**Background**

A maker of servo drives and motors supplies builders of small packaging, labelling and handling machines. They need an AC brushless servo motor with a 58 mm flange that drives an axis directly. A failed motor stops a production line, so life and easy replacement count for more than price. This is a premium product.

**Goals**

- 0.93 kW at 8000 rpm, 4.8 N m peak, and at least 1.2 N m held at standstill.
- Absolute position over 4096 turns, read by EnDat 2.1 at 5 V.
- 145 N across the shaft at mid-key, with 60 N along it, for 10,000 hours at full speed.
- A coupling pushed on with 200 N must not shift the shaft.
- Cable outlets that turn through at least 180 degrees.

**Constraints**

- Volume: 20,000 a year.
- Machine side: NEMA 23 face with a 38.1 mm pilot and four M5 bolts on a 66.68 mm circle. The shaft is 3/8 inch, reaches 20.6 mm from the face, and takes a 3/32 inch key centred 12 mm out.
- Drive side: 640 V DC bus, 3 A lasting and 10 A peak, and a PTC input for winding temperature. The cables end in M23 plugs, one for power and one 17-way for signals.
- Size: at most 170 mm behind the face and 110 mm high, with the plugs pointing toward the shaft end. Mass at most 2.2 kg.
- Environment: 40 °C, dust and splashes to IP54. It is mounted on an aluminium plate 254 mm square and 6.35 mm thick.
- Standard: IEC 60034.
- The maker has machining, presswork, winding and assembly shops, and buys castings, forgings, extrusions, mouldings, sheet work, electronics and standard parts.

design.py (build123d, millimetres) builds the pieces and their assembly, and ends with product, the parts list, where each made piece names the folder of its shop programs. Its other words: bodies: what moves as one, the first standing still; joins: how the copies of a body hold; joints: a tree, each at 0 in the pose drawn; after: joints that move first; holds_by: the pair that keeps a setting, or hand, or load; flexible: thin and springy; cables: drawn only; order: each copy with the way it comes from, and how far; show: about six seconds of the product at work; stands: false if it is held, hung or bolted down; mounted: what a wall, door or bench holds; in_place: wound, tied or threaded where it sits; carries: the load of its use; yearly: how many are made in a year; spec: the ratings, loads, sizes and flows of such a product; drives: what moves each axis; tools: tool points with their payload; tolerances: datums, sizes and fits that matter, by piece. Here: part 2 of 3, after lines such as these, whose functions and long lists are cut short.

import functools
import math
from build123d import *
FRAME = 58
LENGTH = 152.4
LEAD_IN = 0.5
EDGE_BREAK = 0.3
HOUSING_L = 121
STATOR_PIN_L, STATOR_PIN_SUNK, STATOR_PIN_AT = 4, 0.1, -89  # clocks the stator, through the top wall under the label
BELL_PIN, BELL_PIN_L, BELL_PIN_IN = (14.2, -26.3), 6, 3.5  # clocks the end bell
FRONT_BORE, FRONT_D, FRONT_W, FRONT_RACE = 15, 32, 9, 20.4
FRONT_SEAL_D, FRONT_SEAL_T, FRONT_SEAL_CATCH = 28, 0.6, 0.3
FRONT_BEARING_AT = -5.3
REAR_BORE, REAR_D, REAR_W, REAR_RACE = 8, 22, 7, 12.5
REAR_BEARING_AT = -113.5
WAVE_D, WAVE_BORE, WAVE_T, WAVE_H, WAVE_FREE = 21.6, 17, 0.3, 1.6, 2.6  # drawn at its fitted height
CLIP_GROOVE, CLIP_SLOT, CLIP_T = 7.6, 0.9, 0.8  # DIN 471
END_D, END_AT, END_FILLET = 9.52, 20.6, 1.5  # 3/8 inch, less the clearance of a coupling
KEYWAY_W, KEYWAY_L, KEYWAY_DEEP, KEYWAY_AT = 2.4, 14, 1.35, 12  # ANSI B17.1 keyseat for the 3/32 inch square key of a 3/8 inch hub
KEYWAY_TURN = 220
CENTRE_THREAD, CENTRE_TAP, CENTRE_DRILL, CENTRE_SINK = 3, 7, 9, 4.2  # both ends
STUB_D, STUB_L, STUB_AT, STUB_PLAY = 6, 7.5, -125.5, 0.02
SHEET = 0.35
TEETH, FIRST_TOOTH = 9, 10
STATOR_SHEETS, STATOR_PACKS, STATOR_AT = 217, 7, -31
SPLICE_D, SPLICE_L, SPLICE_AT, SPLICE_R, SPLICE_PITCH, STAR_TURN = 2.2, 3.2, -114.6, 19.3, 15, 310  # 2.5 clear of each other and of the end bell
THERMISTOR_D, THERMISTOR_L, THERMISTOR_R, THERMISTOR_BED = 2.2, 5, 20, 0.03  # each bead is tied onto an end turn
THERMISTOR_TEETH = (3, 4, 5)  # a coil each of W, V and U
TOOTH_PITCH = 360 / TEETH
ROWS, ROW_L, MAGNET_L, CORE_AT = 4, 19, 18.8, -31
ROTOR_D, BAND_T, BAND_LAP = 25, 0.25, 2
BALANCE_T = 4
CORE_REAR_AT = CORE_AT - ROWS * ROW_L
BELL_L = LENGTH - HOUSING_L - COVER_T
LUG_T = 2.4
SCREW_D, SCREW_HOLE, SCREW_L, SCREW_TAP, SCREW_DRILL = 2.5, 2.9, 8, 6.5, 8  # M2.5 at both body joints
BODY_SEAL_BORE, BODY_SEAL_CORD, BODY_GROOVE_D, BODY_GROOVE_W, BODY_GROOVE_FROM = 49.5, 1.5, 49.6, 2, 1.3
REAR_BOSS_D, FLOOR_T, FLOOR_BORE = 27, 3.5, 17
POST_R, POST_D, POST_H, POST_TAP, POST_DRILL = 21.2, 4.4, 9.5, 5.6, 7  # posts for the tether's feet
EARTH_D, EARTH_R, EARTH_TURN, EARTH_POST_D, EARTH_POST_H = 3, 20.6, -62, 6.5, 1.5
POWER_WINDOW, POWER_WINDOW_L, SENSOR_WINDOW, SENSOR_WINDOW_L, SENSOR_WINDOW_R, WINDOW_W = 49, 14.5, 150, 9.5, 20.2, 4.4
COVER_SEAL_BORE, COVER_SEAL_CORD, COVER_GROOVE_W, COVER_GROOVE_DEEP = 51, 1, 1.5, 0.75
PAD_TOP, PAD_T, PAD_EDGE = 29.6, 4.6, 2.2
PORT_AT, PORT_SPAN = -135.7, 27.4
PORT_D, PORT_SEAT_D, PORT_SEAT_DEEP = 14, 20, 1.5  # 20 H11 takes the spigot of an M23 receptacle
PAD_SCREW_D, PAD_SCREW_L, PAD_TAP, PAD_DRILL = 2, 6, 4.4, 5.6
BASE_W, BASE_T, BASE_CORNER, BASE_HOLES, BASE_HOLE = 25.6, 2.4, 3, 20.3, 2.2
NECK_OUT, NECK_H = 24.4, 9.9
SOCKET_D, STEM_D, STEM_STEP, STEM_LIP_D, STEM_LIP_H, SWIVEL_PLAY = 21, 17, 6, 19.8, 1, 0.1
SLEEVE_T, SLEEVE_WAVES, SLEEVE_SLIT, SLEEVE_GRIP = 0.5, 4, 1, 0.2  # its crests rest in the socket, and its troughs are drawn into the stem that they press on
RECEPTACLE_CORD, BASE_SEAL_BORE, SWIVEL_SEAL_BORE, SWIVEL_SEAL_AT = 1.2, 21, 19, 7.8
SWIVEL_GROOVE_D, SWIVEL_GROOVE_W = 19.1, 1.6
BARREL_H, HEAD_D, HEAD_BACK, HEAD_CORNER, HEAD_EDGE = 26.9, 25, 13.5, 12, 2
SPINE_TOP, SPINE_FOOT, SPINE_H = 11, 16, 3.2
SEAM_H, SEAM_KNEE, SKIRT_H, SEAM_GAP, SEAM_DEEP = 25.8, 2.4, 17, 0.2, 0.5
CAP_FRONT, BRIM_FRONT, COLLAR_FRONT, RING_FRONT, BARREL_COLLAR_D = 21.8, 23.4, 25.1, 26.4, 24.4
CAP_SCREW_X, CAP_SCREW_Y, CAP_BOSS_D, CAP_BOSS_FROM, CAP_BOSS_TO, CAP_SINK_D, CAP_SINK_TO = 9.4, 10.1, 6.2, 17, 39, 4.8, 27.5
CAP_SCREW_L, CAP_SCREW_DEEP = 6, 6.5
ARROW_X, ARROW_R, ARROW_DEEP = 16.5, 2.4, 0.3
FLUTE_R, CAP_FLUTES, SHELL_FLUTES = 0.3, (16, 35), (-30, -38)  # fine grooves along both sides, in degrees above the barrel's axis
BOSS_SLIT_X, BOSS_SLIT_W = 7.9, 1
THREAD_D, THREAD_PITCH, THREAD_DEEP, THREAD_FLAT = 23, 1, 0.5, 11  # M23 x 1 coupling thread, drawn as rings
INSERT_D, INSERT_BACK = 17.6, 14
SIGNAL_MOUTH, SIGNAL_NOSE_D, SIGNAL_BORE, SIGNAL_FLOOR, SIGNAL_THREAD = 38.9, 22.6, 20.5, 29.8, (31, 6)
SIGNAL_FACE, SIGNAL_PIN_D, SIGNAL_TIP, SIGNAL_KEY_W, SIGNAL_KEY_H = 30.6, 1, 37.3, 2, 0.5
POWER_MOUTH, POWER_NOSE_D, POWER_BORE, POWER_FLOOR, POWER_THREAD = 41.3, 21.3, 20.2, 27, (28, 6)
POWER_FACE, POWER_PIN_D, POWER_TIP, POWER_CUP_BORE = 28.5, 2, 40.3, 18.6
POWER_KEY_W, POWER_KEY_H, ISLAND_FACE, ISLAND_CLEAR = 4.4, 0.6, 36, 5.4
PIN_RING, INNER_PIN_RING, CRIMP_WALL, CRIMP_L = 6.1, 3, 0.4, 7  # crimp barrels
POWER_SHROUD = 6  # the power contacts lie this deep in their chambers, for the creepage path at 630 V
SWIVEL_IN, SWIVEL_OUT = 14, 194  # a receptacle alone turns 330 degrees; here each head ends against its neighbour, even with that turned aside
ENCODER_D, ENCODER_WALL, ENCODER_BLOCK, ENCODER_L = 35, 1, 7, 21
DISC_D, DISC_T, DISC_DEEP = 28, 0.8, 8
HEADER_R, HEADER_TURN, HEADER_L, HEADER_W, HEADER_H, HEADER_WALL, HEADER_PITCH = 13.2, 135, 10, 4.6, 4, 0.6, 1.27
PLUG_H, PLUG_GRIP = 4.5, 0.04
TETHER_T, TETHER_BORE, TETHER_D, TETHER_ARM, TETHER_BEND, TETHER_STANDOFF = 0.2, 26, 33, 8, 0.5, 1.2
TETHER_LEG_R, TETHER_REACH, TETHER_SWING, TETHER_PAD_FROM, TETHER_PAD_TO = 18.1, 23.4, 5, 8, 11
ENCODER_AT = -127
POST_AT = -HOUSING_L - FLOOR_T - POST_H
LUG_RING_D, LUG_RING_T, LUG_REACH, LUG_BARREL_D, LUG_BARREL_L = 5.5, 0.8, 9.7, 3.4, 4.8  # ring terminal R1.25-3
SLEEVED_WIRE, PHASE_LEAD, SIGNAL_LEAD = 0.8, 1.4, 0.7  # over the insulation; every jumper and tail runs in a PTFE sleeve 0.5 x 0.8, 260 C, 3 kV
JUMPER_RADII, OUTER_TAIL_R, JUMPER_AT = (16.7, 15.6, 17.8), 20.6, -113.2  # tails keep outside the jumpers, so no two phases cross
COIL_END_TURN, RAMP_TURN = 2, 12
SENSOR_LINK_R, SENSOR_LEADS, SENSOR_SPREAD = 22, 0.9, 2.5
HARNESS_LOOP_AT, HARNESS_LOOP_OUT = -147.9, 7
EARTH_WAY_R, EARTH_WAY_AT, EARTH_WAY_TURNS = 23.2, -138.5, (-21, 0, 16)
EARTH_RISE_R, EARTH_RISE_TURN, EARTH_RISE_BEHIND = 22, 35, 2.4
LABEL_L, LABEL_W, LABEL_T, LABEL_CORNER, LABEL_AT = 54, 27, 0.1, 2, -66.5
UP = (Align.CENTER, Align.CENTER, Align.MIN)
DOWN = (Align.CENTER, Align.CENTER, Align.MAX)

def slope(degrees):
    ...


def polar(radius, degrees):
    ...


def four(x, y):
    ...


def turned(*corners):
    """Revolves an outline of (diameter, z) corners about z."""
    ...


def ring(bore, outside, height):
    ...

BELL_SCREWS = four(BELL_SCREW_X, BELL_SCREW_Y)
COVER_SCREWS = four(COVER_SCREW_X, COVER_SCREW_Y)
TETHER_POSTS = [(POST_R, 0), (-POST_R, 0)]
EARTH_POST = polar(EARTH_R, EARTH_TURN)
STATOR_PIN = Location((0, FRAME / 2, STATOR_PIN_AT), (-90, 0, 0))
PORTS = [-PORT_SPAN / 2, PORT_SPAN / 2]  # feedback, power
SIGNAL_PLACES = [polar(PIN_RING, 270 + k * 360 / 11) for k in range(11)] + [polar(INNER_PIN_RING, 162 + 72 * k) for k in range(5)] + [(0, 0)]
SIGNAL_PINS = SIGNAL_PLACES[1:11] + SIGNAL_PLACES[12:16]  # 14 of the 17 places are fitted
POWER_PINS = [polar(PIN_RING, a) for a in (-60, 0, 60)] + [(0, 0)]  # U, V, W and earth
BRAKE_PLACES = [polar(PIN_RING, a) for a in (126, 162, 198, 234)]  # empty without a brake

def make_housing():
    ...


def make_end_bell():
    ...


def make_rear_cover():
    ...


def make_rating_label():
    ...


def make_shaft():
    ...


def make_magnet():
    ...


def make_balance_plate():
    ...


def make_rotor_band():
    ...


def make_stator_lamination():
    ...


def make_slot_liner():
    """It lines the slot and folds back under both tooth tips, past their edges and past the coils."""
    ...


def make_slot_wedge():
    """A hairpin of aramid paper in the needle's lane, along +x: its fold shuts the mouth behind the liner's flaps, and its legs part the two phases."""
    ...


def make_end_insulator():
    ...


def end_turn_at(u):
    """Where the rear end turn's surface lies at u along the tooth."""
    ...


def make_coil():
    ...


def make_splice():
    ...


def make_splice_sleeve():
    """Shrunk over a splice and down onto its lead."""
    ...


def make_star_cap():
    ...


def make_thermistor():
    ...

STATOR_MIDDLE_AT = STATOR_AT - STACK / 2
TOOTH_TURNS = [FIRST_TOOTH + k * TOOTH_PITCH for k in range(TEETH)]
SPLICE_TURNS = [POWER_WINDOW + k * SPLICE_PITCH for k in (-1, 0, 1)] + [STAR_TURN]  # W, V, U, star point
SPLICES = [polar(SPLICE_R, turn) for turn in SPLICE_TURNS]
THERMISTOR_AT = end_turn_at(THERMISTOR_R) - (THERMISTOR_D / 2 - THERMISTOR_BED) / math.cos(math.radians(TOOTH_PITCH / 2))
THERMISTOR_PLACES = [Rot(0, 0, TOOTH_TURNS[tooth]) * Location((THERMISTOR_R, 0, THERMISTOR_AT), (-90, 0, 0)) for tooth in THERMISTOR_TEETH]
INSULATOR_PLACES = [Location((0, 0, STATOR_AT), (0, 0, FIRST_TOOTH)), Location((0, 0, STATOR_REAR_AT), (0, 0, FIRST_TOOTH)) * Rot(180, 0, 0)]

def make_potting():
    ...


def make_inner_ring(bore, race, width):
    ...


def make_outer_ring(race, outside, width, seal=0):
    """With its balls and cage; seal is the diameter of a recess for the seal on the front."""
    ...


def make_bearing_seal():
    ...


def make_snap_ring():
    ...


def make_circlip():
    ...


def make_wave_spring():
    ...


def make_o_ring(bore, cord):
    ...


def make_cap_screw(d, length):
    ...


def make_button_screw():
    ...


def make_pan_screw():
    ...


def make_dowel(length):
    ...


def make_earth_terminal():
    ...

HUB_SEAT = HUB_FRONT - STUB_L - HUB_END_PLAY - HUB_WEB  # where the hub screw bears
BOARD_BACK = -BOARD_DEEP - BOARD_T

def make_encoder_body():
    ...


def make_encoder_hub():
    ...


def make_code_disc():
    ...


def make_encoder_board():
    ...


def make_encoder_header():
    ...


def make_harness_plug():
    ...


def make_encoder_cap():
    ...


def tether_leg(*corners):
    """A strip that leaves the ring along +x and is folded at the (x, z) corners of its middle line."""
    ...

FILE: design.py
def make_tether():
    fold, level, foot = TETHER_LEG_R + TETHER_T / 2, TETHER_STANDOFF + TETHER_T / 2, POST_AT - ENCODER_AT - TETHER_T / 2
    with BuildPart() as tether:
        with Locations((0, 0, TETHER_STANDOFF)):
            add(ring(TETHER_BORE, TETHER_D, TETHER_T))
        with PolarLocations(0, 2, 90):
            add(tether_leg((fold, level), (fold, -TETHER_PAD_TO)))
        with PolarLocations(0, 2):
            add(tether_leg((fold, level), (fold, foot), (TETHER_REACH, foot)))
        Cylinder(TETHER_REACH, 2 * ENCODER_L, mode=Mode.INTERSECT)
        with BuildSketch(Plane.XY.offset(foot)):
            for turn in (0, 180):  # slots for setting the commutation angle
                with BuildLine(mode=Mode.PRIVATE) as path:
                    CenterArc((0, 0), POST_R, turn - TETHER_SWING, 2 * TETHER_SWING)
                SlotArc(path.edge(), SCREW_D + 0.2)
        extrude(amount=TETHER_T, both=True, mode=Mode.SUBTRACT)
    return tether.part


# M23 receptacles; inserts, pins and barrels are turned about the barrel's axis

BARREL = Plane.YZ.shift_origin((0, 0, BARREL_H)).location


def make_receptacle_base():
    with BuildPart() as base:
        with BuildSketch():
            RectangleRounded(BASE_W, BASE_W, BASE_CORNER)
        extrude(amount=BASE_T)
        add(turned((0, 0), (NECK_OUT, 0), (NECK_OUT, NECK_H - EDGE_BREAK), (NECK_OUT - 2 * EDGE_BREAK, NECK_H), (0, NECK_H)))
        add(turned((0, 0), (STEM_D + SWIVEL_PLAY, 0), (STEM_D + SWIVEL_PLAY, BASE_T), (SOCKET_D, BASE_T),
                   (SOCKET_D, NECK_H - LEAD_IN), (SOCKET_D + 2 * EDGE_BREAK, NECK_H), (0, NECK_H)), mode=Mode.SUBTRACT)
        add(ring(BASE_SEAL_BORE - 0.4, BASE_SEAL_BORE + 2 * RECEPTACLE_CORD + 0.4, 0.8 * RECEPTACLE_CORD), mode=Mode.SUBTRACT)
        with Locations(*four(BASE_HOLES / 2, BASE_HOLES / 2)):
            Hole(BASE_HOLE / 2, BASE_T)
    return base.part


def make_friction_sleeve():
    """A slit, waved spring band, squeezed between the stem and the socket."""
    crest, trough = (SOCKET_D - SLEEVE_T) / 2, (STEM_D + SLEEVE_T) / 2 - SLEEVE_GRIP
    middle, wave = (crest + trough) / 2, (crest - trough) / 2
    with BuildPart() as sleeve:
        with BuildSketch():
            for side, mode in ((1, Mode.ADD), (-1, Mode.SUBTRACT)):
                with BuildLine():
                    Spline(*[polar(middle + side * SLEEVE_T / 2 + polar(wave, SLEEVE_WAVES * a)[0], a) for a in range(0, 360, 15)], periodic=True)
                make_face(mode=mode)
            Rectangle(SOCKET_D, SLEEVE_SLIT, align=(Align.MIN, Align.CENTER), mode=Mode.SUBTRACT)
        extrude(amount=STEM_STEP - BASE_T - 0.3)
    return sleeve.part


def spine_outline():
    """Across the barrel: the flat spine on top of the round head."""
    with BuildSketch() as outline:
        Polygon((SPINE_FOOT / 2, HEAD_D / 2 - SPINE_H), (SPINE_TOP / 2, HEAD_D / 2 + 0.1), (-SPINE_TOP / 2, HEAD_D / 2 + 0.1), (-SPINE_FOOT / 2, HEAD_D / 2 - SPINE_H), align=None)
        fillet(outline.vertices().group_by(Axis.Y)[-1], 1.5)
    return outline.sketch


def above_seam(gap):
    """All that lies on the cap's side of its seam with the shell."""
    with BuildPart() as region:
        with BuildSketch(Plane.XZ):
            Polygon((CAP_FRONT - gap, SEAM_H + gap), (CAP_FRONT - gap, 2 * BARREL_H), (-HEAD_D, 2 * BARREL_H), (-HEAD_D, SKIRT_H),
                    (SEAM_KNEE - gap - SEAM_H + SKIRT_H, SKIRT_H), (SEAM_KNEE, SEAM_H + gap), align=None)
        extrude(amount=HEAD_D, both=True)
    return region.part


def seam_land():
    """Behind the seam's groove the cap seats on the shell all round; the unit's thin gasket there is left out."""
    with BuildPart() as land:
        Cylinder(NECK_OUT / 2 - SEAM_DEEP, BARREL_H, align=UP)
        with Locations(BARREL):
            Cylinder(HEAD_D / 2 - SEAM_DEEP, CAP_FRONT, align=UP)
        add(above_seam(0), mode=Mode.INTERSECT)
    return land.part


def cap_bosses():
    with BuildPart() as bosses:
        with Locations((CAP_SCREW_X, CAP_SCREW_Y, CAP_BOSS_FROM), (CAP_SCREW_X, -CAP_SCREW_Y, CAP_BOSS_FROM)):
            Cylinder(CAP_BOSS_D / 2, CAP_BOSS_TO - CAP_BOSS_FROM, align=UP)
        with Locations(BARREL):
            Cylinder(HEAD_D / 2 + 0.8, 2 * CAP_FRONT, mode=Mode.INTERSECT)
    return bosses.part


def flutes(turns):
    """Across the barrel: the places of the fine grooves on both sides of the head."""
    return [polar(HEAD_D / 2, side) for turn in turns for side in (turn, 180 - turn)]


def wire_way():
    """The room inside the elbow, and the holes of the cap's two screws, which their bosses wall off from it."""
    with BuildPart() as way:
        with Locations((0, 0, -STEM_LIP_H)):
            Cylinder(PORT_D / 2, BARREL_H, align=UP)
        with Locations(BARREL * Pos(0, 0, -PORT_D / 2 - 0.5)):
            Cylinder(INSERT_D / 2, POWER_MOUTH + PORT_D, align=UP)
        add(cap_bosses(), mode=Mode.SUBTRACT)
        with Locations((CAP_SCREW_X, CAP_SCREW_Y, CAP_SINK_TO), (CAP_SCREW_X, -CAP_SCREW_Y, CAP_SINK_TO)):
            Cylinder(CAP_SINK_D / 2, HEAD_D, align=UP)
            Cylinder(PAD_SCREW_D / 2, CAP_SCREW_DEEP, align=DOWN)
    return way.part


def make_receptacle_cap():
    with BuildPart() as cap:
        with BuildSketch(Plane(BARREL).offset(-HEAD_BACK)):
            Circle(HEAD_D / 2)
            add(spine_outline())
            Rectangle(HEAD_D, HEAD_D / 2, align=(Align.CENTER, Align.MAX))
            with Locations(*flutes(CAP_FLUTES)):
                Circle(FLUTE_R, mode=Mode.SUBTRACT)
        extrude(amount=HEAD_BACK + CAP_FRONT)
        with BuildPart(mode=Mode.INTERSECT) as plan:
            with BuildSketch(Plane.XY.offset(SKIRT_H)) as back:
                with Locations((-HEAD_BACK, 0)):
                    Rectangle(2 * CAP_FRONT, HEAD_D + 0.2, align=(Align.MIN, Align.CENTER))
                fillet(back.vertices().group_by(Axis.X)[0], HEAD_CORNER)
            extrude(amount=BARREL_H + HEAD_D / 2 + 0.3 - SKIRT_H)
            fillet(plan.edges().group_by(Axis.Z)[-1].filter_by(lambda e: e.center().X < CAP_FRONT), HEAD_EDGE)
        add(cap_bosses())
        add(above_seam(SEAM_GAP) + seam_land(), mode=Mode.INTERSECT)
        add(wire_way(), mode=Mode.SUBTRACT)
        with Locations(*[(BOSS_SLIT_X, side * HEAD_D / 2, SEAM_H) for side in (-1, 1)]):  # each screw pocket is slit down to the seam
            Box(BOSS_SLIT_W, 2 * BOSS_SLIT_W, CAP_BOSS_D, align=UP, mode=Mode.SUBTRACT)
        with BuildSketch(Plane.XY.offset(BARREL_H + HEAD_D / 2 + 0.1)):  # the plug's alignment mark
            with Locations((ARROW_X, 0)):
                RegularPolygon(ARROW_R, 3)
        extrude(amount=-ARROW_DEEP, mode=Mode.SUBTRACT)
    return cap.part


def receptacle_shell(mouth, nose, bore, floor, thread):
    start, turns = thread
    ridges = [c for k in range(turns) for c in ((THREAD_D, start + k * THREAD_PITCH), (THREAD_D - 2 * THREAD_DEEP, start + (k + 0.45) * THREAD_PITCH), (THREAD_D, start + (k + 0.9) * THREAD_PITCH))]
    groove, end = THREAD_D - 2 * (RING_FRONT - COLLAR_FRONT) + 0.2, start + turns * THREAD_PITCH
    with BuildPart() as barrel:
        add(turned((0, BRIM_FRONT), (BARREL_COLLAR_D, BRIM_FRONT), (BARREL_COLLAR_D, COLLAR_FRONT - EDGE_BREAK), (BARREL_COLLAR_D - 2 * EDGE_BREAK, COLLAR_FRONT), (groove, COLLAR_FRONT),
                   (groove, RING_FRONT), (THREAD_D, RING_FRONT), *ridges, (nose, end + LEAD_IN), (nose, mouth - 0.2), (nose - 0.4, mouth), (bore, mouth), (bore, floor), (0, floor)))
        with Locations((0, THREAD_FLAT + 0.1, RING_FRONT)):
            Box(THREAD_D, 1, mouth, align=(Align.CENTER, Align.MIN, Align.MIN), mode=Mode.SUBTRACT)
    stem, seal = SOCKET_D - SWIVEL_PLAY, SWIVEL_GROOVE_W / 2
    with BuildPart() as shell:
        add(turned((0, -STEM_LIP_H), (STEM_LIP_D, -STEM_LIP_H), (STEM_LIP_D, -0.05), (STEM_D, -0.05), (STEM_D, STEM_STEP), (stem, STEM_STEP),
                   (stem, SWIVEL_SEAL_AT - seal), (SWIVEL_GROOVE_D, SWIVEL_SEAL_AT - seal), (SWIVEL_GROOVE_D, SWIVEL_SEAL_AT + seal), (stem, SWIVEL_SEAL_AT + seal),
                   (stem, NECK_H + 0.05), (NECK_OUT, NECK_H + 0.05), (NECK_OUT, BARREL_H), (0, BARREL_H)))
        with Locations(BARREL):
            Cylinder(HEAD_D / 2, BRIM_FRONT, align=UP)
        with BuildSketch(Plane(BARREL).offset(CAP_SCREW_X)):
            with Locations(*flutes(SHELL_FLUTES)):
                Circle(FLUTE_R)
        extrude(amount=CAP_FRONT - CAP_SCREW_X, mode=Mode.SUBTRACT)
        add(cap_bosses())
        add(above_seam(0), mode=Mode.SUBTRACT)
        with BuildSketch(Plane(BARREL).offset(CAP_FRONT)):
            add(spine_outline())
        extrude(amount=BRIM_FRONT - CAP_FRONT)
        with Locations(BARREL):
            add(barrel.part)
        add(wire_way(), mode=Mode.SUBTRACT)
    return shell.part


def make_feedback_shell():
    with BuildPart() as shell:
        add(receptacle_shell(SIGNAL_MOUTH, SIGNAL_NOSE_D, SIGNAL_BORE, SIGNAL_FLOOR, SIGNAL_THREAD))
        with Locations(BARREL * Pos(0, SIGNAL_BORE / 2, SIGNAL_MOUTH)):  # polarising key
            Box(SIGNAL_KEY_W, 2 * SIGNAL_KEY_H, SIGNAL_MOUTH - SIGNAL_FACE - 1, align=DOWN)
    return shell.part


def make_power_shell():
    return receptacle_shell(POWER_MOUTH, POWER_NOSE_D, POWER_BORE, POWER_FLOOR, POWER_THREAD)


def make_contact_pin(d, tip, shroud=0):
    """A pin with a rounded tip and a crimp barrel at the back; shroud is how deep that lies in the insert."""
    crimp, back = d + 2 * CRIMP_WALL, INSERT_BACK + shroud
    with BuildPart() as pin:
        add(turned((0, back), (crimp, back), (crimp, back + CRIMP_L), (d, back + CRIMP_L), (d, tip), (0, tip)))
        fillet(pin.edges().sort_by(Axis.Z)[-1], 0.4 * d)
    return pin.part


def make_feedback_insert():
    with BuildPart() as insert:
        add(turned((0, INSERT_BACK), (INSERT_D, INSERT_BACK), (INSERT_D, SIGNAL_FACE - EDGE_BREAK), (INSERT_D - 2 * EDGE_BREAK, SIGNAL_FACE), (0, SIGNAL_FACE)))
        with Locations(*SIGNAL_PLACES):
            add(make_contact_pin(SIGNAL_PIN_D, SIGNAL_TIP), mode=Mode.SUBTRACT)
    return insert.part


def make_power_insert():
    with BuildPart() as insert:
        add(turned((0, INSERT_BACK), (INSERT_D, INSERT_BACK), (INSERT_D, POWER_FLOOR), (POWER_BORE, POWER_FLOOR), (POWER_BORE, POWER_MOUTH),
                   (POWER_CUP_BORE, POWER_MOUTH), (POWER_CUP_BORE, POWER_FACE), (0, POWER_FACE)))
        with BuildSketch(Plane.XY.offset(POWER_FACE)):  # polarising keys
            with Locations(*[Rot(0, 0, turn) * Pos(POWER_CUP_BORE / 2, 0) for turn in (-30, 30, 180)]):
                Rectangle(2 * POWER_KEY_H, POWER_KEY_W)
            Circle(POWER_BORE / 2 - 0.2, mode=Mode.INTERSECT)
        extrude(amount=POWER_MOUTH - POWER_FACE)
        with BuildSketch(Plane.XY.offset(POWER_FACE)):  # raised island of the brake contacts
            Circle(POWER_CUP_BORE / 2 - 1.4)
            Rectangle(POWER_BORE, POWER_BORE, align=(Align.MIN, Align.CENTER), mode=Mode.SUBTRACT)
            with Locations(*POWER_PINS):
                Circle(ISLAND_CLEAR / 2, mode=Mode.SUBTRACT)
        extrude(amount=ISLAND_FACE - POWER_FACE)
        with Locations(*POWER_PINS):
            add(make_contact_pin(POWER_PIN_D, POWER_TIP, POWER_SHROUD), mode=Mode.SUBTRACT)
            Cylinder(POWER_PIN_D / 2 + CRIMP_WALL, INSERT_BACK + POWER_SHROUD, align=UP, mode=Mode.SUBTRACT)
        with Locations(*BRAKE_PLACES):
            add(make_contact_pin(SIGNAL_PIN_D, POWER_TIP), mode=Mode.SUBTRACT)
    return insert.part


# Places in the product: the shaft lies along x, half a frame over the floor

def on_axis(at, turn=0, x=0, y=0):
    return Plane.YZ.shift_origin((0, 0, FRAME / 2)).location * Location((x, y, at), (0, 0, turn))


BACKWARD = Rot(180, 0, 0)
FEEDBACK_PORT, POWER_PORT = (Location((PORT_AT, y, FRAME / 2 + PAD_TOP)) for y in PORTS)
ENCODER = on_axis(ENCODER_AT, HEADER_TURN)
HARNESS_PLUG = ENCODER * Pos(HEADER_R, 0, BOARD_BACK - HEADER_WALL)
EARTH_TERMINAL = on_axis(-HOUSING_L - FLOOR_T - EARTH_POST_H, EARTH_TURN + 104, *EARTH_POST) * BACKWARD
COVER_AT = -HOUSING_L - BELL_L

if __name__ == "__main__":
    stator_lamination, wedge, thermistor = make_stator_lamination(), make_slot_wedge(), make_thermistor()
    liner, insulator, coil, splice = make_slot_liner(), make_end_insulator(), make_coil(), make_splice()
    splice_sleeve, magnet, balance_plate = make_splice_sleeve(), make_magnet(), make_balance_plate()
    bell_screw, cover_screw, tether_screw = make_button_screw(), make_pan_screw(), make_cap_screw(SCREW_D, 5)
    pad_screw = make_cap_screw(PAD_SCREW_D, PAD_SCREW_L)
    base, cap, sleeve, lid_screw = make_receptacle_base(), make_receptacle_cap(), make_friction_sleeve(), make_cap_screw(PAD_SCREW_D, CAP_SCREW_L)
    base_seal, swivel_seal = make_o_ring(BASE_SEAL_BORE, RECEPTACLE_CORD), make_o_ring(SWIVEL_SEAL_BORE, RECEPTACLE_CORD)
    damper = make_o_ring(THREAD_D - 2 * (RING_FRONT - COLLAR_FRONT) + 0.2, RING_FRONT - COLLAR_FRONT)
    signal_pin, power_pin = make_contact_pin(SIGNAL_PIN_D, SIGNAL_TIP), make_contact_pin(POWER_PIN_D, POWER_TIP, POWER_SHROUD)
    face_seal = (SIGNAL_BORE - INSERT_D) / 2
    ports = (FEEDBACK_PORT, POWER_PORT)
    assembly = Compound(children=[
        on_axis(0) * make_housing(),  # Housing-1
        on_axis(-HOUSING_L) * make_end_bell(),  # End bell-1
        on_axis(COVER_AT) * make_rear_cover(),  # Rear cover-1
        Location((LABEL_AT, 0, FRAME)) * make_rating_label(),  # Rating label-1
        on_axis(-HOUSING_L + BODY_GROOVE_FROM + BODY_GROOVE_W / 2) * make_o_ring(BODY_SEAL_BORE, BODY_SEAL_CORD),  # Body O-ring-1
        on_axis(COVER_AT + COVER_GROOVE_DEEP / 2) * make_o_ring(COVER_SEAL_BORE, COVER_SEAL_CORD),  # Cover O-ring-1
        *[on_axis(-HOUSING_L - LUG_T, 0, x, y) * BACKWARD * bell_screw for x, y in BELL_SCREWS],  # End bell screw, thread lock
        *[on_axis(-LENGTH, 0, x, y) * BACKWARD * cover_screw for x, y in COVER_SCREWS],  # Cover screw, thread lock
        on_axis(0) * STATOR_PIN * Pos(0, 0, -STATOR_PIN_SUNK - STATOR_PIN_L) * make_dowel(STATOR_PIN_L),  # Stator dowel-1
        on_axis(-HOUSING_L + BELL_PIN_IN - BELL_PIN_L, 0, *BELL_PIN) * make_dowel(BELL_PIN_L),  # End bell dowel-1
        *[on_axis(STATOR_AT - (k + 1) * SHEET, FIRST_TOOTH) * stator_lamination for k in range(STATOR_SHEETS)],  # Stator lamination
        *[on_axis(STATOR_MIDDLE_AT, turn) * liner for turn in TOOTH_TURNS],  # Slot liner
        *[on_axis(0) * place * insulator for place in INSULATOR_PLACES],  # End insulator
        *[on_axis(STATOR_MIDDLE_AT, turn) * coil for turn in TOOTH_TURNS],  # Stator coil
        *[on_axis(STATOR_MIDDLE_AT, turn + TOOTH_PITCH / 2) * wedge for turn in TOOTH_TURNS],  # Slot wedge
        *[on_axis(SPLICE_AT - SPLICE_L, 0, x, y) * splice for x, y in SPLICES],  # Crimp splice
        *[on_axis(SPLICE_AT, 0, x, y) * splice_sleeve for x, y in SPLICES[:3]],  # Splice sleeve
        on_axis(SPLICE_AT, 0, *SPLICES[3]) * make_star_cap(),  # Star point cap-1
        *[on_axis(0) * place * thermistor for place in THERMISTOR_PLACES],  # Thermistor
        on_axis(0) * make_potting(),  # Potting-1
        on_axis(0, KEYWAY_TURN) * make_shaft(),  # Shaft-1
        *[on_axis(CORE_AT - (row + 0.5) * ROW_L) * magnet for row in range(ROWS)],  # Rotor magnet
        *[on_axis(at) * balance_plate for at in (CORE_AT, CORE_REAR_AT - BALANCE_T)],  # Balance plate
        on_axis(CORE_REAR_AT - BAND_LAP) * make_rotor_band(),  # Rotor band-1
        on_axis(FRONT_BEARING_AT - FRONT_W) * make_inner_ring(FRONT_BORE, FRONT_RACE, FRONT_W),  # Front bearing inner ring-1
        on_axis(FRONT_BEARING_AT - FRONT_W) * make_outer_ring(FRONT_RACE, FRONT_D, FRONT_W, FRONT_SEAL_D),  # Front bearing outer ring-1
        on_axis(FRONT_BEARING_AT - FRONT_SEAL_T - EDGE_BREAK) * make_bearing_seal(),  # Front bearing seal-1
        on_axis(FRONT_BEARING_AT) * make_snap_ring(),  # Bore snap ring-1
        on_axis(REAR_BEARING_AT - REAR_W) * make_inner_ring(REAR_BORE, REAR_RACE, REAR_W),  # Rear bearing inner ring-1
        on_axis(REAR_BEARING_AT - REAR_W) * make_outer_ring(REAR_RACE, REAR_D, REAR_W),  # Rear bearing outer ring-1
        on_axis(REAR_BEARING_AT - REAR_W - CLIP_T) * make_circlip(),  # Shaft circlip-1
        on_axis(REAR_BEARING_AT - REAR_W - WAVE_H) * make_wave_spring(),  # Wave spring washer-1
        ENCODER * make_encoder_body(),  # Encoder body-1
        ENCODER * make_encoder_hub(),  # Encoder hub-1
        ENCODER * Pos(0, 0, -DISC_DEEP - DISC_T) * make_code_disc(),  # Encoder disc-1
        ENCODER * Pos(0, 0, BOARD_BACK) * make_encoder_board(),  # Encoder board-1
        ENCODER * Pos(HEADER_R, 0, BOARD_BACK) * make_encoder_header(),  # Encoder header-1
        ENCODER * make_encoder_cap(),  # Encoder cap-1
        on_axis(ENCODER_AT) * make_tether(),  # Encoder tether-1
        HARNESS_PLUG * make_harness_plug(),  # Harness plug-1
        on_axis(ENCODER_AT + HUB_SEAT) * BACKWARD * make_cap_screw(CENTRE_THREAD, 8),  # Hub screw, thread lock-1
        *[on_axis(POST_AT - TETHER_T, 0, x, y) * BACKWARD * tether_screw for x, y in TETHER_POSTS],  # Tether screw, thread lock
        EARTH_TERMINAL * make_earth_terminal(),  # Earth terminal-1
        EARTH_TERMINAL * Pos(0, 0, LUG_RING_T) * make_cap_screw(EARTH_D, 6),  # Earth screw, thread lock-1
        *[port * base for port in ports],  # Receptacle base
        *[port * Pos(0, 0, 0.4 * RECEPTACLE_CORD) * base_seal for port in ports],  # Receptacle base seal
        *[port * Pos(0, 0, BASE_T) * sleeve for port in ports],  # Friction sleeve
        *[port * Pos(0, 0, SWIVEL_SEAL_AT) * swivel_seal for port in ports],  # Swivel seal
        *[port * cap for port in ports],  # Receptacle cap
        *[port * Pos(CAP_SCREW_X, y, CAP_SINK_TO) * lid_screw for port in ports for y in (-CAP_SCREW_Y, CAP_SCREW_Y)],  # Receptacle cap screw
        *[port * BARREL * Pos(0, 0, (COLLAR_FRONT + RING_FRONT) / 2) * damper for port in ports],  # Anti-vibration ring
        FEEDBACK_PORT * make_feedback_shell(),  # Feedback shell-1
        FEEDBACK_PORT * BARREL * make_feedback_insert(),  # Feedback insert-1
        FEEDBACK_PORT * BARREL * Pos(0, 0, SIGNAL_FLOOR + face_seal / 2) * make_o_ring(INSERT_D, face_seal),  # Feedback face seal-1
        *[FEEDBACK_PORT * BARREL * Pos(x, y) * signal_pin for x, y in SIGNAL_PINS],  # Signal pin
        POWER_PORT * make_power_shell(),  # Power shell-1

        POWER_PORT * BARREL * make_power_insert(),  # Power insert-1
        *[POWER_PORT * BARREL * Pos(x, y) * power_pin for x, y in POWER_PINS],  # Power pin
        *[port * Pos(x, y, BASE_T) * pad_screw for port in ports for x, y in four(BASE_HOLES / 2, BASE_HOLES / 2)],  # Receptacle screw, thread lock
    ])


# Wiring

def lead(d, finish, corners, bend=4):
    """A cable along (body, point) corners, each rounded to a radius of bend diameters."""
    points = [p for _, p in corners]
    ways = [(b - a).normalized() for a, b in zip(points, points[1:])]
    through = [(corners[0][0], points[0], ways[0])]
    for (body, corner), before, after in zip(corners[1:], ways, ways[1:]):
        back = bend * d * slope(before.get_angle(after) / 2)
        through += [(body, corner - before * back, before), (body, corner + after * back, after)]
    through.append((corners[-1][0], points[-1], ways[-1]))
    return {"d": d, "finish": finish, "through": [[body, [round(v, 2) for v in p], [round(v, 3) for v in way]] for body, p, way in through]}


def inside(at, x, y):
    return "frame", on_axis(at, 0, x, y).position


def up_to_pin(port, body, pin, last, behind=1, shroud=0):
    """From a last point in the encoder room: along the axis to under the port, up the elbow and into the back of a pin."""
    x, y = pin
    riser, back = port.position + Vector(-0.55 * y - behind, 0.55 * x), (port * BARREL * Pos(x, y, INSERT_BACK)).position
    return [("frame", Vector(riser.X, last.Y, last.Z)), (body, Vector(riser.X, riser.Y, back.Z)), (body, back - Vector(4, 0, 0)), (body, back + Vector(shroud, 0, 0))]


def round_axis(at, radius, start, end):
    """Corners along an arc about the axis."""
    steps = math.ceil(abs(end - start) / RAMP_TURN)
    return [inside(at, *polar(radius, start + (end - start) * k / max(steps, 1))) for k in range(steps + 1)]


def coil_end(radius, turn):
    return inside(end_turn_at(radius), *polar(radius, turn))


def jumper(tooth):
    """From a coil's finish to the start of the next coil of its phase."""
    radius, start, end = JUMPER_RADII[tooth % 3], TOOTH_TURNS[tooth] + COIL_END_TURN, TOOTH_TURNS[tooth + 3] - COIL_END_TURN
    return lead(SLEEVED_WIRE, "white plastic", [coil_end(radius, start), *round_axis(JUMPER_AT, radius, start + RAMP_TURN, end - RAMP_TURN), coil_end(radius, end)])


def tail(tooth, splice):
    """From a coil into its splice; one that passes another coil keeps outside that coil's tail."""
    start, end = TOOTH_TURNS[tooth], SPLICE_TURNS[splice]
    way, far = math.copysign(1, end - start), abs(end - start) > TOOTH_PITCH
    radius, mouth = OUTER_TAIL_R if far else SPLICE_R, inside(SPLICE_AT - SPLICE_L / 2, *SPLICES[splice])
    if abs(end - start) < RAMP_TURN:
        return lead(SLEEVED_WIRE, "white plastic", [coil_end(radius, end), mouth])
    arc = round_axis(JUMPER_AT, radius, start + way * RAMP_TURN, end - way * RAMP_TURN) if far else []
    return lead(SLEEVED_WIRE, "white plastic", [coil_end(radius, start + way * COIL_END_TURN), *arc, inside(JUMPER_AT, *SPLICES[splice]), mouth], bend=3.1)


def phase_lead(phase):
    """U, V and W follow each other clockwise, seen from the shaft end (IEC 60034-8), the way the encoder counts up."""
    start = inside(SPLICE_AT - SPLICE_L, *SPLICES[2 - phase])
    return lead(PHASE_LEAD, ("blue", "brown", "violet")[phase] + " plastic", [start, *up_to_pin(POWER_PORT, "power head", POWER_PINS[phase], start[1], shroud=POWER_SHROUD)])


def earth_lead():
    """It follows the wall behind the tether's foot, clear of the key for its screw."""
    barrel = [("frame", (EARTH_TERMINAL * Pos(LUG_REACH + out, 0, LUG_BARREL_D / 2)).position) for out in (-0.5, 4.5)]
    wall = [inside(EARTH_WAY_AT, *polar(EARTH_WAY_R, turn)) for turn in EARTH_WAY_TURNS]
    _, rise = inside(EARTH_WAY_AT, *polar(EARTH_RISE_R, EARTH_RISE_TURN))
    return lead(PHASE_LEAD, "green plastic", [*barrel, *wall, *up_to_pin(POWER_PORT, "power head", POWER_PINS[3], rise, behind=EARTH_RISE_BEHIND, shroud=POWER_SHROUD)], bend=3.1)


def harness_wire(k, pin):
    row, place = (k % 2 - 0.5) * HEADER_PITCH, (k // 2 - 2.5) * HEADER_PITCH
    loop = HARNESS_LOOP_AT - HARNESS_PLUG.position.X
    corners = [("frame", (HARNESS_PLUG * Pos(row + out, place, z)).position) for out, z in ((0, -PLUG_H), (0, loop + row), (HARNESS_LOOP_OUT - 2 * row, loop + row))]
    colour = ("red", "black", "grey", "white", "blue", "yellow")[k // 2]
    return lead(SIGNAL_LEAD, colour + " plastic", [*corners, *up_to_pin(FEEDBACK_PORT, "feedback head", pin, corners[-1][1])])


def bead_end(phase, end, side=0):
    """A lead's root on a thermistor: end is -1 or 1 round the axis, side -1 or 1 for the inner or outer of two leads."""
    return "frame", (on_axis(0) * THERMISTOR_PLACES[phase] * Pos(side * SENSOR_LEADS / 2, 0, end * THERMISTOR_L / 2)).position


def thermistor_wire(side, pin):
    """From the W bead (side -1) or the V bead (side 1) through the window."""
    turn = inside(THERMISTOR_AT, *polar(THERMISTOR_R, SENSOR_WINDOW + side * SENSOR_SPREAD))
    root = bead_end(0, 1, -1) if side < 0 else bead_end(1, -1)
    return lead(SIGNAL_LEAD, "white plastic", [root, turn, *up_to_pin(FEEDBACK_PORT, "feedback head", pin, turn[1])])


def thermistor_links():
    """The three beads lie in series: W to U outside V, and U back to V."""
    first, last = TOOTH_TURNS[THERMISTOR_TEETH[0]], TOOTH_TURNS[THERMISTOR_TEETH[2]]
    outside = round_axis(THERMISTOR_AT, SENSOR_LINK_R, first + TOOTH_PITCH / 2, last - TOOTH_PITCH / 2)
    return [lead(SIGNAL_LEAD, "white plastic", corners) for corners in ([bead_end(0, 1, 1), *outside, bead_end(2, -1, 1)], [bead_end(2, -1, -1), bead_end(1, 1)])]


def copies(piece, count, first=1):
    return [f"{piece}-{k}" for k in range(first, first + count)]


def put(names, way, travel):
    return {"put": [names] if isinstance(names, str) else names, "from": way, "travel": travel}


def packs(name, sheets, count):
    """Laminations are stacked on a mandrel and baked into packs of equal height."""
    high = len(sheets) // count
    return [{"group": f"{name} {k}", "steps": [{"put": [sheets[k * high]]}, *[put(sheet, REAR, 1) for sheet in sheets[k * high + 1:(k + 1) * high]]]}
            for k in range(count)]


def receptacle_head(k, shell, contacts):
    """What swivels with the first or second receptacle."""
    return [shell, f"Receptacle cap-{k}", *copies("Receptacle cap screw", 2, 2 * k - 1), f"Anti-vibration ring-{k}", f"Swivel seal-{k}", *contacts]


def receptacle_foot(k):
    return [f"Receptacle base-{k}", f"Receptacle base seal-{k}", f"Friction sleeve-{k}"]


FRONT, REAR, ABOVE = [1, 0, 0], [-1, 0, 0], [0, 0, 1]
AXIS_H = FRAME / 2
STATOR_STACK, MAGNETS, THERMISTORS = copies("Stator lamination", STATOR_SHEETS), copies("Rotor magnet", ROWS), copies("Thermistor", len(THERMISTOR_TEETH))
COILS, LINERS, WEDGES = copies("Stator coil", TEETH), copies("Slot liner", TEETH), copies("Slot wedge", TEETH)
FEEDBACK_HEAD = receptacle_head(1, "Feedback shell-1", ["Feedback insert-1", "Feedback face seal-1", *copies("Signal pin", len(SIGNAL_PINS))])
POWER_HEAD = receptacle_head(2, "Power shell-1", ["Power insert-1", *copies("Power pin", len(POWER_PINS))])
SPLICE_COVERS = [*copies("Splice sleeve", 3), "Star point cap-1"]
THERMISTOR_PINS = [SIGNAL_PINS[0], SIGNAL_PINS[9]]
ENCODER_PINS = sorted((p for p in SIGNAL_PINS if p not in THERMISTOR_PINS), reverse=True)
ENCODER_UNIT = "optical absolute multiturn encoder 35 mm, EnDat 2.1, 512 sine periods, 13 bit, 4096 turns, 5 V 0.1 A, blind hollow shaft 6, own bearings, spring tether"
RECEPTACLE_UNIT = "M23 x 1 angled swivel receptacle, IP67, friction held; power insert 630 V 30 A or 17-place signal insert 125 V 7 A"
BLACK = "#35353a paint"

product = {
    "name": "AC brushless servo motor, 58 mm flange, 0.93 kW",
    "yearly": 20000,
    "pieces": {
        "Housing": {"folder": "housing", "material": "aluminium A380", "finish": BLACK, "inside": "aluminium"},
        "End bell": {"folder": "end_bell", "material": "aluminium A380", "finish": BLACK},
        "Rear cover": {"folder": "rear_cover", "material": "aluminium A380", "finish": BLACK},
        "Rating label": {"folder": "rating_label", "material": "PET", "finish": "white plastic"},
        "Shaft": {"folder": "shaft", "material": "alloy steel 42CrMo4", "finish": "bright steel"},
        "Stator lamination": {"folder": "stator_lamination", "material": "electrical steel M270-35A", "finish": "steel"},
        "Slot liner": {"folder": "slot_liner", "material": "aramid paper", "finish": "#efe6c8 plastic", "flexible": True},
        "Slot wedge": {"folder": "slot_wedge", "material": "aramid paper", "finish": "#efe6c8 plastic", "flexible": True},
        "End insulator": {"folder": "end_insulator", "material": "PPS-GF40", "finish": "#c9b48a plastic"},
        "Balance plate": {"folder": "balance_plate", "material": "brass C360", "finish": "brass"},
        # coil, potting and band are made in place from bought wire, resin and tape; each is drawn as one solid
        "Stator coil": {"bought": "enamelled copper magnet wire 0.425, grade 2 (0.488 over the enamel), class H, inverter duty, 72 turns needle-wound on the tooth", "material": "copper", "finish": "copper", "grams": 16.7},
        "Potting": {"bought": "epoxy potting resin, class F, heat conducting", "material": "epoxy resin", "finish": "#3a2c24 plastic", "grams": 48},
        "Crimp splice": {"bought": "bare crimp splice for magnet wire, 0.3 to 0.8 mm2, 12 A", "material": "copper", "finish": "tin", "grams": 0.1},
        "Splice sleeve": {"bought": "heat-shrink sleeve 2.4/1.2, PVDF, 175 C, 600 V", "material": "PVDF", "finish": "black plastic", "grams": 0.03},
        "Star point cap": {"bought": "heat-shrink end cap 3.2/1.6, PVDF, 175 C, 600 V", "material": "PVDF", "finish": "black plastic", "grams": 0.03},
        "Thermistor": {"bought": "insulated bead of a triple PTC thermistor DIN 44082, 155 C, thermal protection of the winding", "material": "ceramic", "finish": "blue plastic", "grams": 0.2},
        "Rotor magnet": {"bought": "NdFeB ring magnet N38UH, radially oriented, 24.5 x 19.5 x 18.8, nickel plated, for 6 poles", "material": "neodymium", "finish": "nickel", "grams": 24.3},
        "Rotor band": {"bought": "resin-impregnated glass banding tape 0.25, class H", "material": "glass fibre tape", "finish": "#5a4038 plastic", "grams": 2.8},
        "Front bearing inner ring": {"bought": "BEARING 6002", "finish": "bright steel"},
        "Front bearing outer ring": {"bought": "BEARING 6002", "finish": "steel"},
        "Front bearing seal": {"bought": "2RS lip seal 28.6 x 20.5, supplied with its ball race", "material": "rubber NBR", "finish": "#2a2c34 rubber", "grams": 0.4},
        "Rear bearing inner ring": {"bought": "BEARING 608"},
        "Rear bearing outer ring": {"bought": "BEARING 608"},
        "Bore snap ring": {"bought": "bevelled snap ring for a bore of 32, section 1.5 x 1.2, 15 degree bevel, takes up end play", "material": "spring steel", "finish": "blackened spring steel", "grams": 1.3, "flexible": True},
        "Shaft circlip": {"bought": "shaft circlip DIN 471 8 x 0.8, groove 7.6 x 0.9", "material": "spring steel", "finish": "blackened spring steel", "grams": 0.235, "flexible": True},
        "Wave spring washer": {"bought": f"wave spring washer for bearing 608, {WAVE_D} x {WAVE_BORE} x {WAVE_T}, free height {WAVE_FREE}, 47 N at {WAVE_H}", "material": "spring steel", "finish": "bright steel", "grams": 0.33, "flexible": True},
        "Body O-ring": {"bought": f"ORING {BODY_SEAL_BORE}x{BODY_SEAL_CORD}", "material": "rubber FKM"},
        "Cover O-ring": {"bought": f"ORING {COVER_SEAL_BORE}x{COVER_SEAL_CORD}", "material": "rubber FKM"},
        "End bell screw, thread lock": {"bought": "ISO7380 M2.5x8", "finish": "blackened steel"},
        "Cover screw, thread lock": {"bought": "ISO7045 M2.5x6", "finish": "blackened steel"},
        "Stator dowel": {"bought": "ISO2338 2.5x4"},
        "End bell dowel": {"bought": "ISO2338 2.5x6"},
        "Receptacle screw, thread lock": {"bought": "ISO4762 M2x6", "finish": "blackened steel"},
        "Tether screw, thread lock": {"bought": "ISO4762 M2.5x5"},
        "Hub screw, thread lock": {"bought": "ISO4762 M3x8"},
        "Earth screw, thread lock": {"bought": "ISO4762 M3x6"},
        "Earth terminal": {"bought": "crimp ring terminal R1.25-3, M3, uninsulated, 0.25 to 1.65 mm2", "material": "copper", "finish": "tin", "grams": 0.5},
        "Harness plug": {"bought": "12-way two-row crimp plug, 1.27 pitch, polarised, 1 A", "material": "PBT-GF30 V0", "finish": "black plastic", "grams": 0.5},
        "Encoder body": {"bought": ENCODER_UNIT, "material": "aluminium and steel", "finish": "aluminium", "grams": 42},
        "Encoder hub": {"bought": ENCODER_UNIT, "material": "stainless steel", "finish": "bright steel", "grams": 6.3},
        "Encoder disc": {"bought": ENCODER_UNIT, "material": "glass", "finish": "clear", "grams": 1.1},
        "Encoder board": {"bought": ENCODER_UNIT, "material": "FR4", "finish": "green plastic", "grams": 3},
        "Encoder header": {"bought": ENCODER_UNIT, "material": "PBT-GF30 V0", "finish": "white plastic", "grams": 0.4},
        "Encoder cap": {"bought": ENCODER_UNIT, "material": "PPS-GF40", "finish": "dark grey plastic", "grams": 12},
        "Encoder tether": {"bought": ENCODER_UNIT, "material": "stainless spring steel 301", "finish": "bright steel", "grams": 1.2, "flexible": True},
        "Receptacle base": {"bought": RECEPTACLE_UNIT, "material": "zinc", "finish": "zinc steel", "grams": 11.7},
        "Receptacle cap": {"bought": RECEPTACLE_UNIT, "material": "zinc", "finish": "zinc steel", "grams": 22},
        "Feedback shell": {"bought": RECEPTACLE_UNIT, "material": "zinc", "finish": "zinc steel", "grams": 38},
        "Power shell": {"bought": RECEPTACLE_UNIT, "material": "zinc", "finish": "zinc steel", "grams": 38},
        "Receptacle cap screw": {"bought": RECEPTACLE_UNIT, "material": "steel", "finish": "zinc steel", "grams": 0.3},
        "Friction sleeve": {"bought": RECEPTACLE_UNIT, "material": "spring steel", "finish": "bright steel", "grams": 0.75, "flexible": True},
        "Receptacle base seal": {"bought": RECEPTACLE_UNIT, "material": "rubber FKM", "finish": "black rubber", "grams": 0.15},
        "Swivel seal": {"bought": RECEPTACLE_UNIT, "material": "rubber FKM", "finish": "black rubber", "grams": 0.13},
        "Anti-vibration ring": {"bought": RECEPTACLE_UNIT, "material": "rubber FKM", "finish": "black rubber", "grams": 0.17},
        "Feedback face seal": {"bought": RECEPTACLE_UNIT, "material": "rubber FKM", "finish": "#5c8a48 rubber", "grams": 0.18},
        "Feedback insert": {"bought": RECEPTACLE_UNIT, "material": "PBT-GF30 V0", "finish": "#e8e4de plastic", "grams": 4},
        "Power insert": {"bought": RECEPTACLE_UNIT, "material": "PBT-GF30 V0", "finish": "#7c2430 plastic", "grams": 5},
        "Signal pin": {"bought": RECEPTACLE_UNIT, "material": "brass", "finish": "gold", "grams": 0.25},
        "Power pin": {"bought": RECEPTACLE_UNIT, "material": "brass", "finish": "gold", "grams": 0.7},
    },
    "bodies": {
        "frame": ["Housing-1"],
        "rotor": ["Shaft-1", *MAGNETS, *copies("Balance plate", 2), "Rotor band-1", "Front bearing inner ring-1", "Rear bearing inner ring-1",
                  "Shaft circlip-1", "Encoder hub-1", "Encoder disc-1", "Hub screw, thread lock-1"],
        "feedback head": FEEDBACK_HEAD,
        "power head": POWER_HEAD,
    },
    "joins": [
        *[[a, b, "glue"] for a, b in zip(STATOR_STACK, STATOR_STACK[1:])],  # bonding varnish on the strip
        *[[sheet, "Housing-1", "press"] for sheet in STATOR_STACK],  # a shrink fit, with the housing at 180 C
        *[[part, "Potting-1", "glue"] for part in ["Housing-1", *COILS, *LINERS, *WEDGES, *copies("End insulator", 2), *copies("Crimp splice", len(SPLICES)), *THERMISTORS]],  # cast in
        *[[cover, splice, "press"] for cover, splice in zip(SPLICE_COVERS, copies("Crimp splice", len(SPLICES)))],  # shrunk on with hot air
        *[[part, "Shaft-1", "press"] for part in [*copies("Balance plate", 2), "Front bearing inner ring-1", "Rear bearing inner ring-1"]],
        *[[magnet, "Shaft-1", "glue"] for magnet in MAGNETS],  # elastic silicone adhesive for 200 C, neutral-curing (by addition) at 150 C; glass beads of 0.07 in it centre the rings
        *[[part, "Rotor band-1", "glue"] for part in [*MAGNETS, *copies("Balance plate", 2)]],
        ["Front bearing outer ring-1", "Housing-1", "glue"],  # retaining compound, 175 C, against creep; the snap ring takes the thrust
        *[[pin, "Housing-1", "press"] for pin in ("Stator dowel-1", "End bell dowel-1")],
        ["Bore snap ring-1", "Housing-1", "snap"],  # springs out into its groove and wedges on the bevel
        ["Front bearing seal-1", "Front bearing outer ring-1", "snap"],
        ["Harness plug-1", "Encoder header-1", "press"],  # pulls out by hand; its twelve contact springs hold it
        ["Rating label-1", "Housing-1", "glue"],
    ],
    "joints": [
        {"name": "shaft", "type": "hinge", "on": "frame", "moves": "rotor", "at": [0, 0, AXIS_H], "axis": FRONT},
        {"name": "feedback swivel", "type": "hinge", "on": "frame", "moves": "feedback head", "at": list(FEEDBACK_PORT.position), "axis": ABOVE,
         "range": [-SWIVEL_OUT, SWIVEL_IN], "after": {"power swivel": 90}, "holds_by": ["Friction sleeve-1", "Feedback shell-1"]},
        {"name": "power swivel", "type": "hinge", "on": "frame", "moves": "power head", "at": list(POWER_PORT.position), "axis": ABOVE,
         "range": [-SWIVEL_IN, SWIVEL_OUT], "after": {"feedback swivel": -90}, "holds_by": ["Friction sleeve-2", "Power shell-1"]},
    ],
    "drives": [{"joint": "shaft", "by": ["Stator coil-1", "Rotor magnet-1"], "rated": 1.11, "peak": 4.8, "speed": 8000 * 6, "brake": False}],
    "tools": [{"on": "Shaft-1", "at": [KEYWAY_AT, 0, AXIS_H], "payload_kg": 14.8}],  # 145 N across the shaft end
    # The drive stands in a cabinet; it limits the current and cuts the torque on a stop.
    # Motor rail: three phases from the drive's 640 V DC bus, 2.2 A lasting and 8.8 A peak, by power pins U, V, W and leads of 0.5 mm2
    #   to three splices; each phase runs through three coils in series to the star splice. The centre pin earths the end bell, and the housing through their bare joint.
    # Encoder rail: 5 V, 0.1 A from the drive, with sense, sine, cosine, clock and data pairs: twelve signal pins to the harness plug.
    # Thermistors: three beads in series, one on each phase, by two signal pins to the drive's PTC input. There is no brake and no fan.
    "cables": [
        *[phase_lead(phase) for phase in range(3)],
        earth_lead(),
        *[tail(phase, phase) for phase in range(3)],
        *[jumper(tooth) for tooth in range(TEETH - 3)],
        *[tail(tooth, 3) for tooth in range(TEETH - 3, TEETH)],
        *[harness_wire(k, pin) for k, pin in enumerate(ENCODER_PINS)],
        *[thermistor_wire(side, pin) for side, pin in zip((-1, 1), THERMISTOR_PINS)],
        *thermistor_links(),
    ],
    "order": [
        {"put": ["Housing-1"]},
        put("Stator dowel-1", ABOVE, 5),
        put("End bell dowel-1", REAR, 5),
        *packs("stator pack", STATOR_STACK, STATOR_PACKS),
        {"group": "stator", "steps": [
            {"put": ["@stator pack 0"]},
            *[put(f"@stator pack {k}", REAR, 1) for k in range(1, STATOR_PACKS)],
            put(LINERS, REAR, 80),
            put("End insulator-1", FRONT, 8),
            put("End insulator-2", REAR, 8),
            {"put": COILS, "in_place": "wound"},
            put(WEDGES, REAR, 85),
            put([*copies("Crimp splice", len(SPLICES)), *THERMISTORS], REAR, 10),
            put(SPLICE_COVERS, REAR, 8)]},
        put("@stator", REAR, 100),  # its notch runs on the dowel
        {"put": ["Potting-1"], "in_place": "poured"},
        {"group": "rotor", "steps": [
            {"put": ["Shaft-1"]},
            put("Balance plate-1", FRONT, END_AT - CORE_AT + 1),
            *[put(MAGNETS[row], REAR, CORE_AT - row * ROW_L - STUB_AT + STUB_L + 1) for row in range(ROWS)],
            put("Balance plate-2", REAR, 30),
            {"put": ["Rotor band-1"], "in_place": "wound"},  # the rotor is then balanced and magnetised
            put(["Front bearing inner ring-1", "Front bearing outer ring-1"], FRONT, 40),
            put("Front bearing seal-1", FRONT, 30),  # comes fitted in its bearing
            put(["Rear bearing inner ring-1", "Rear bearing outer ring-1"], REAR, 22),
            put("Shaft circlip-1", REAR, 15)]},
        put("@rotor", FRONT, 140),  # on a guide, pushed home by the front bearing's outer ring
        put("Bore snap ring-1", FRONT, 30),
        {"group": "end bell", "steps": [
            {"put": ["End bell-1"]},
            put("Body O-ring-1", FRONT, 10),
            put("Wave spring washer-1", FRONT, 12),
            put("Earth terminal-1", REAR, 30),
            put("Earth screw, thread lock-1", REAR, 32)]},
        put("@end bell", REAR, 25),
        # each screw is set into its pocket from the side, and driven from behind by a straight 1.5 hex blade
        *[{"put": [screw], "path": [[-SCREW_L - 0.5, 0, 0], [0, math.copysign(8, x), 0]]} for screw, (x, _) in zip(copies("End bell screw, thread lock", 4), BELL_SCREWS)],
        put([f"Encoder {part}-1" for part in ("body", "hub", "disc", "board", "header", "cap", "tether")], REAR, 30),
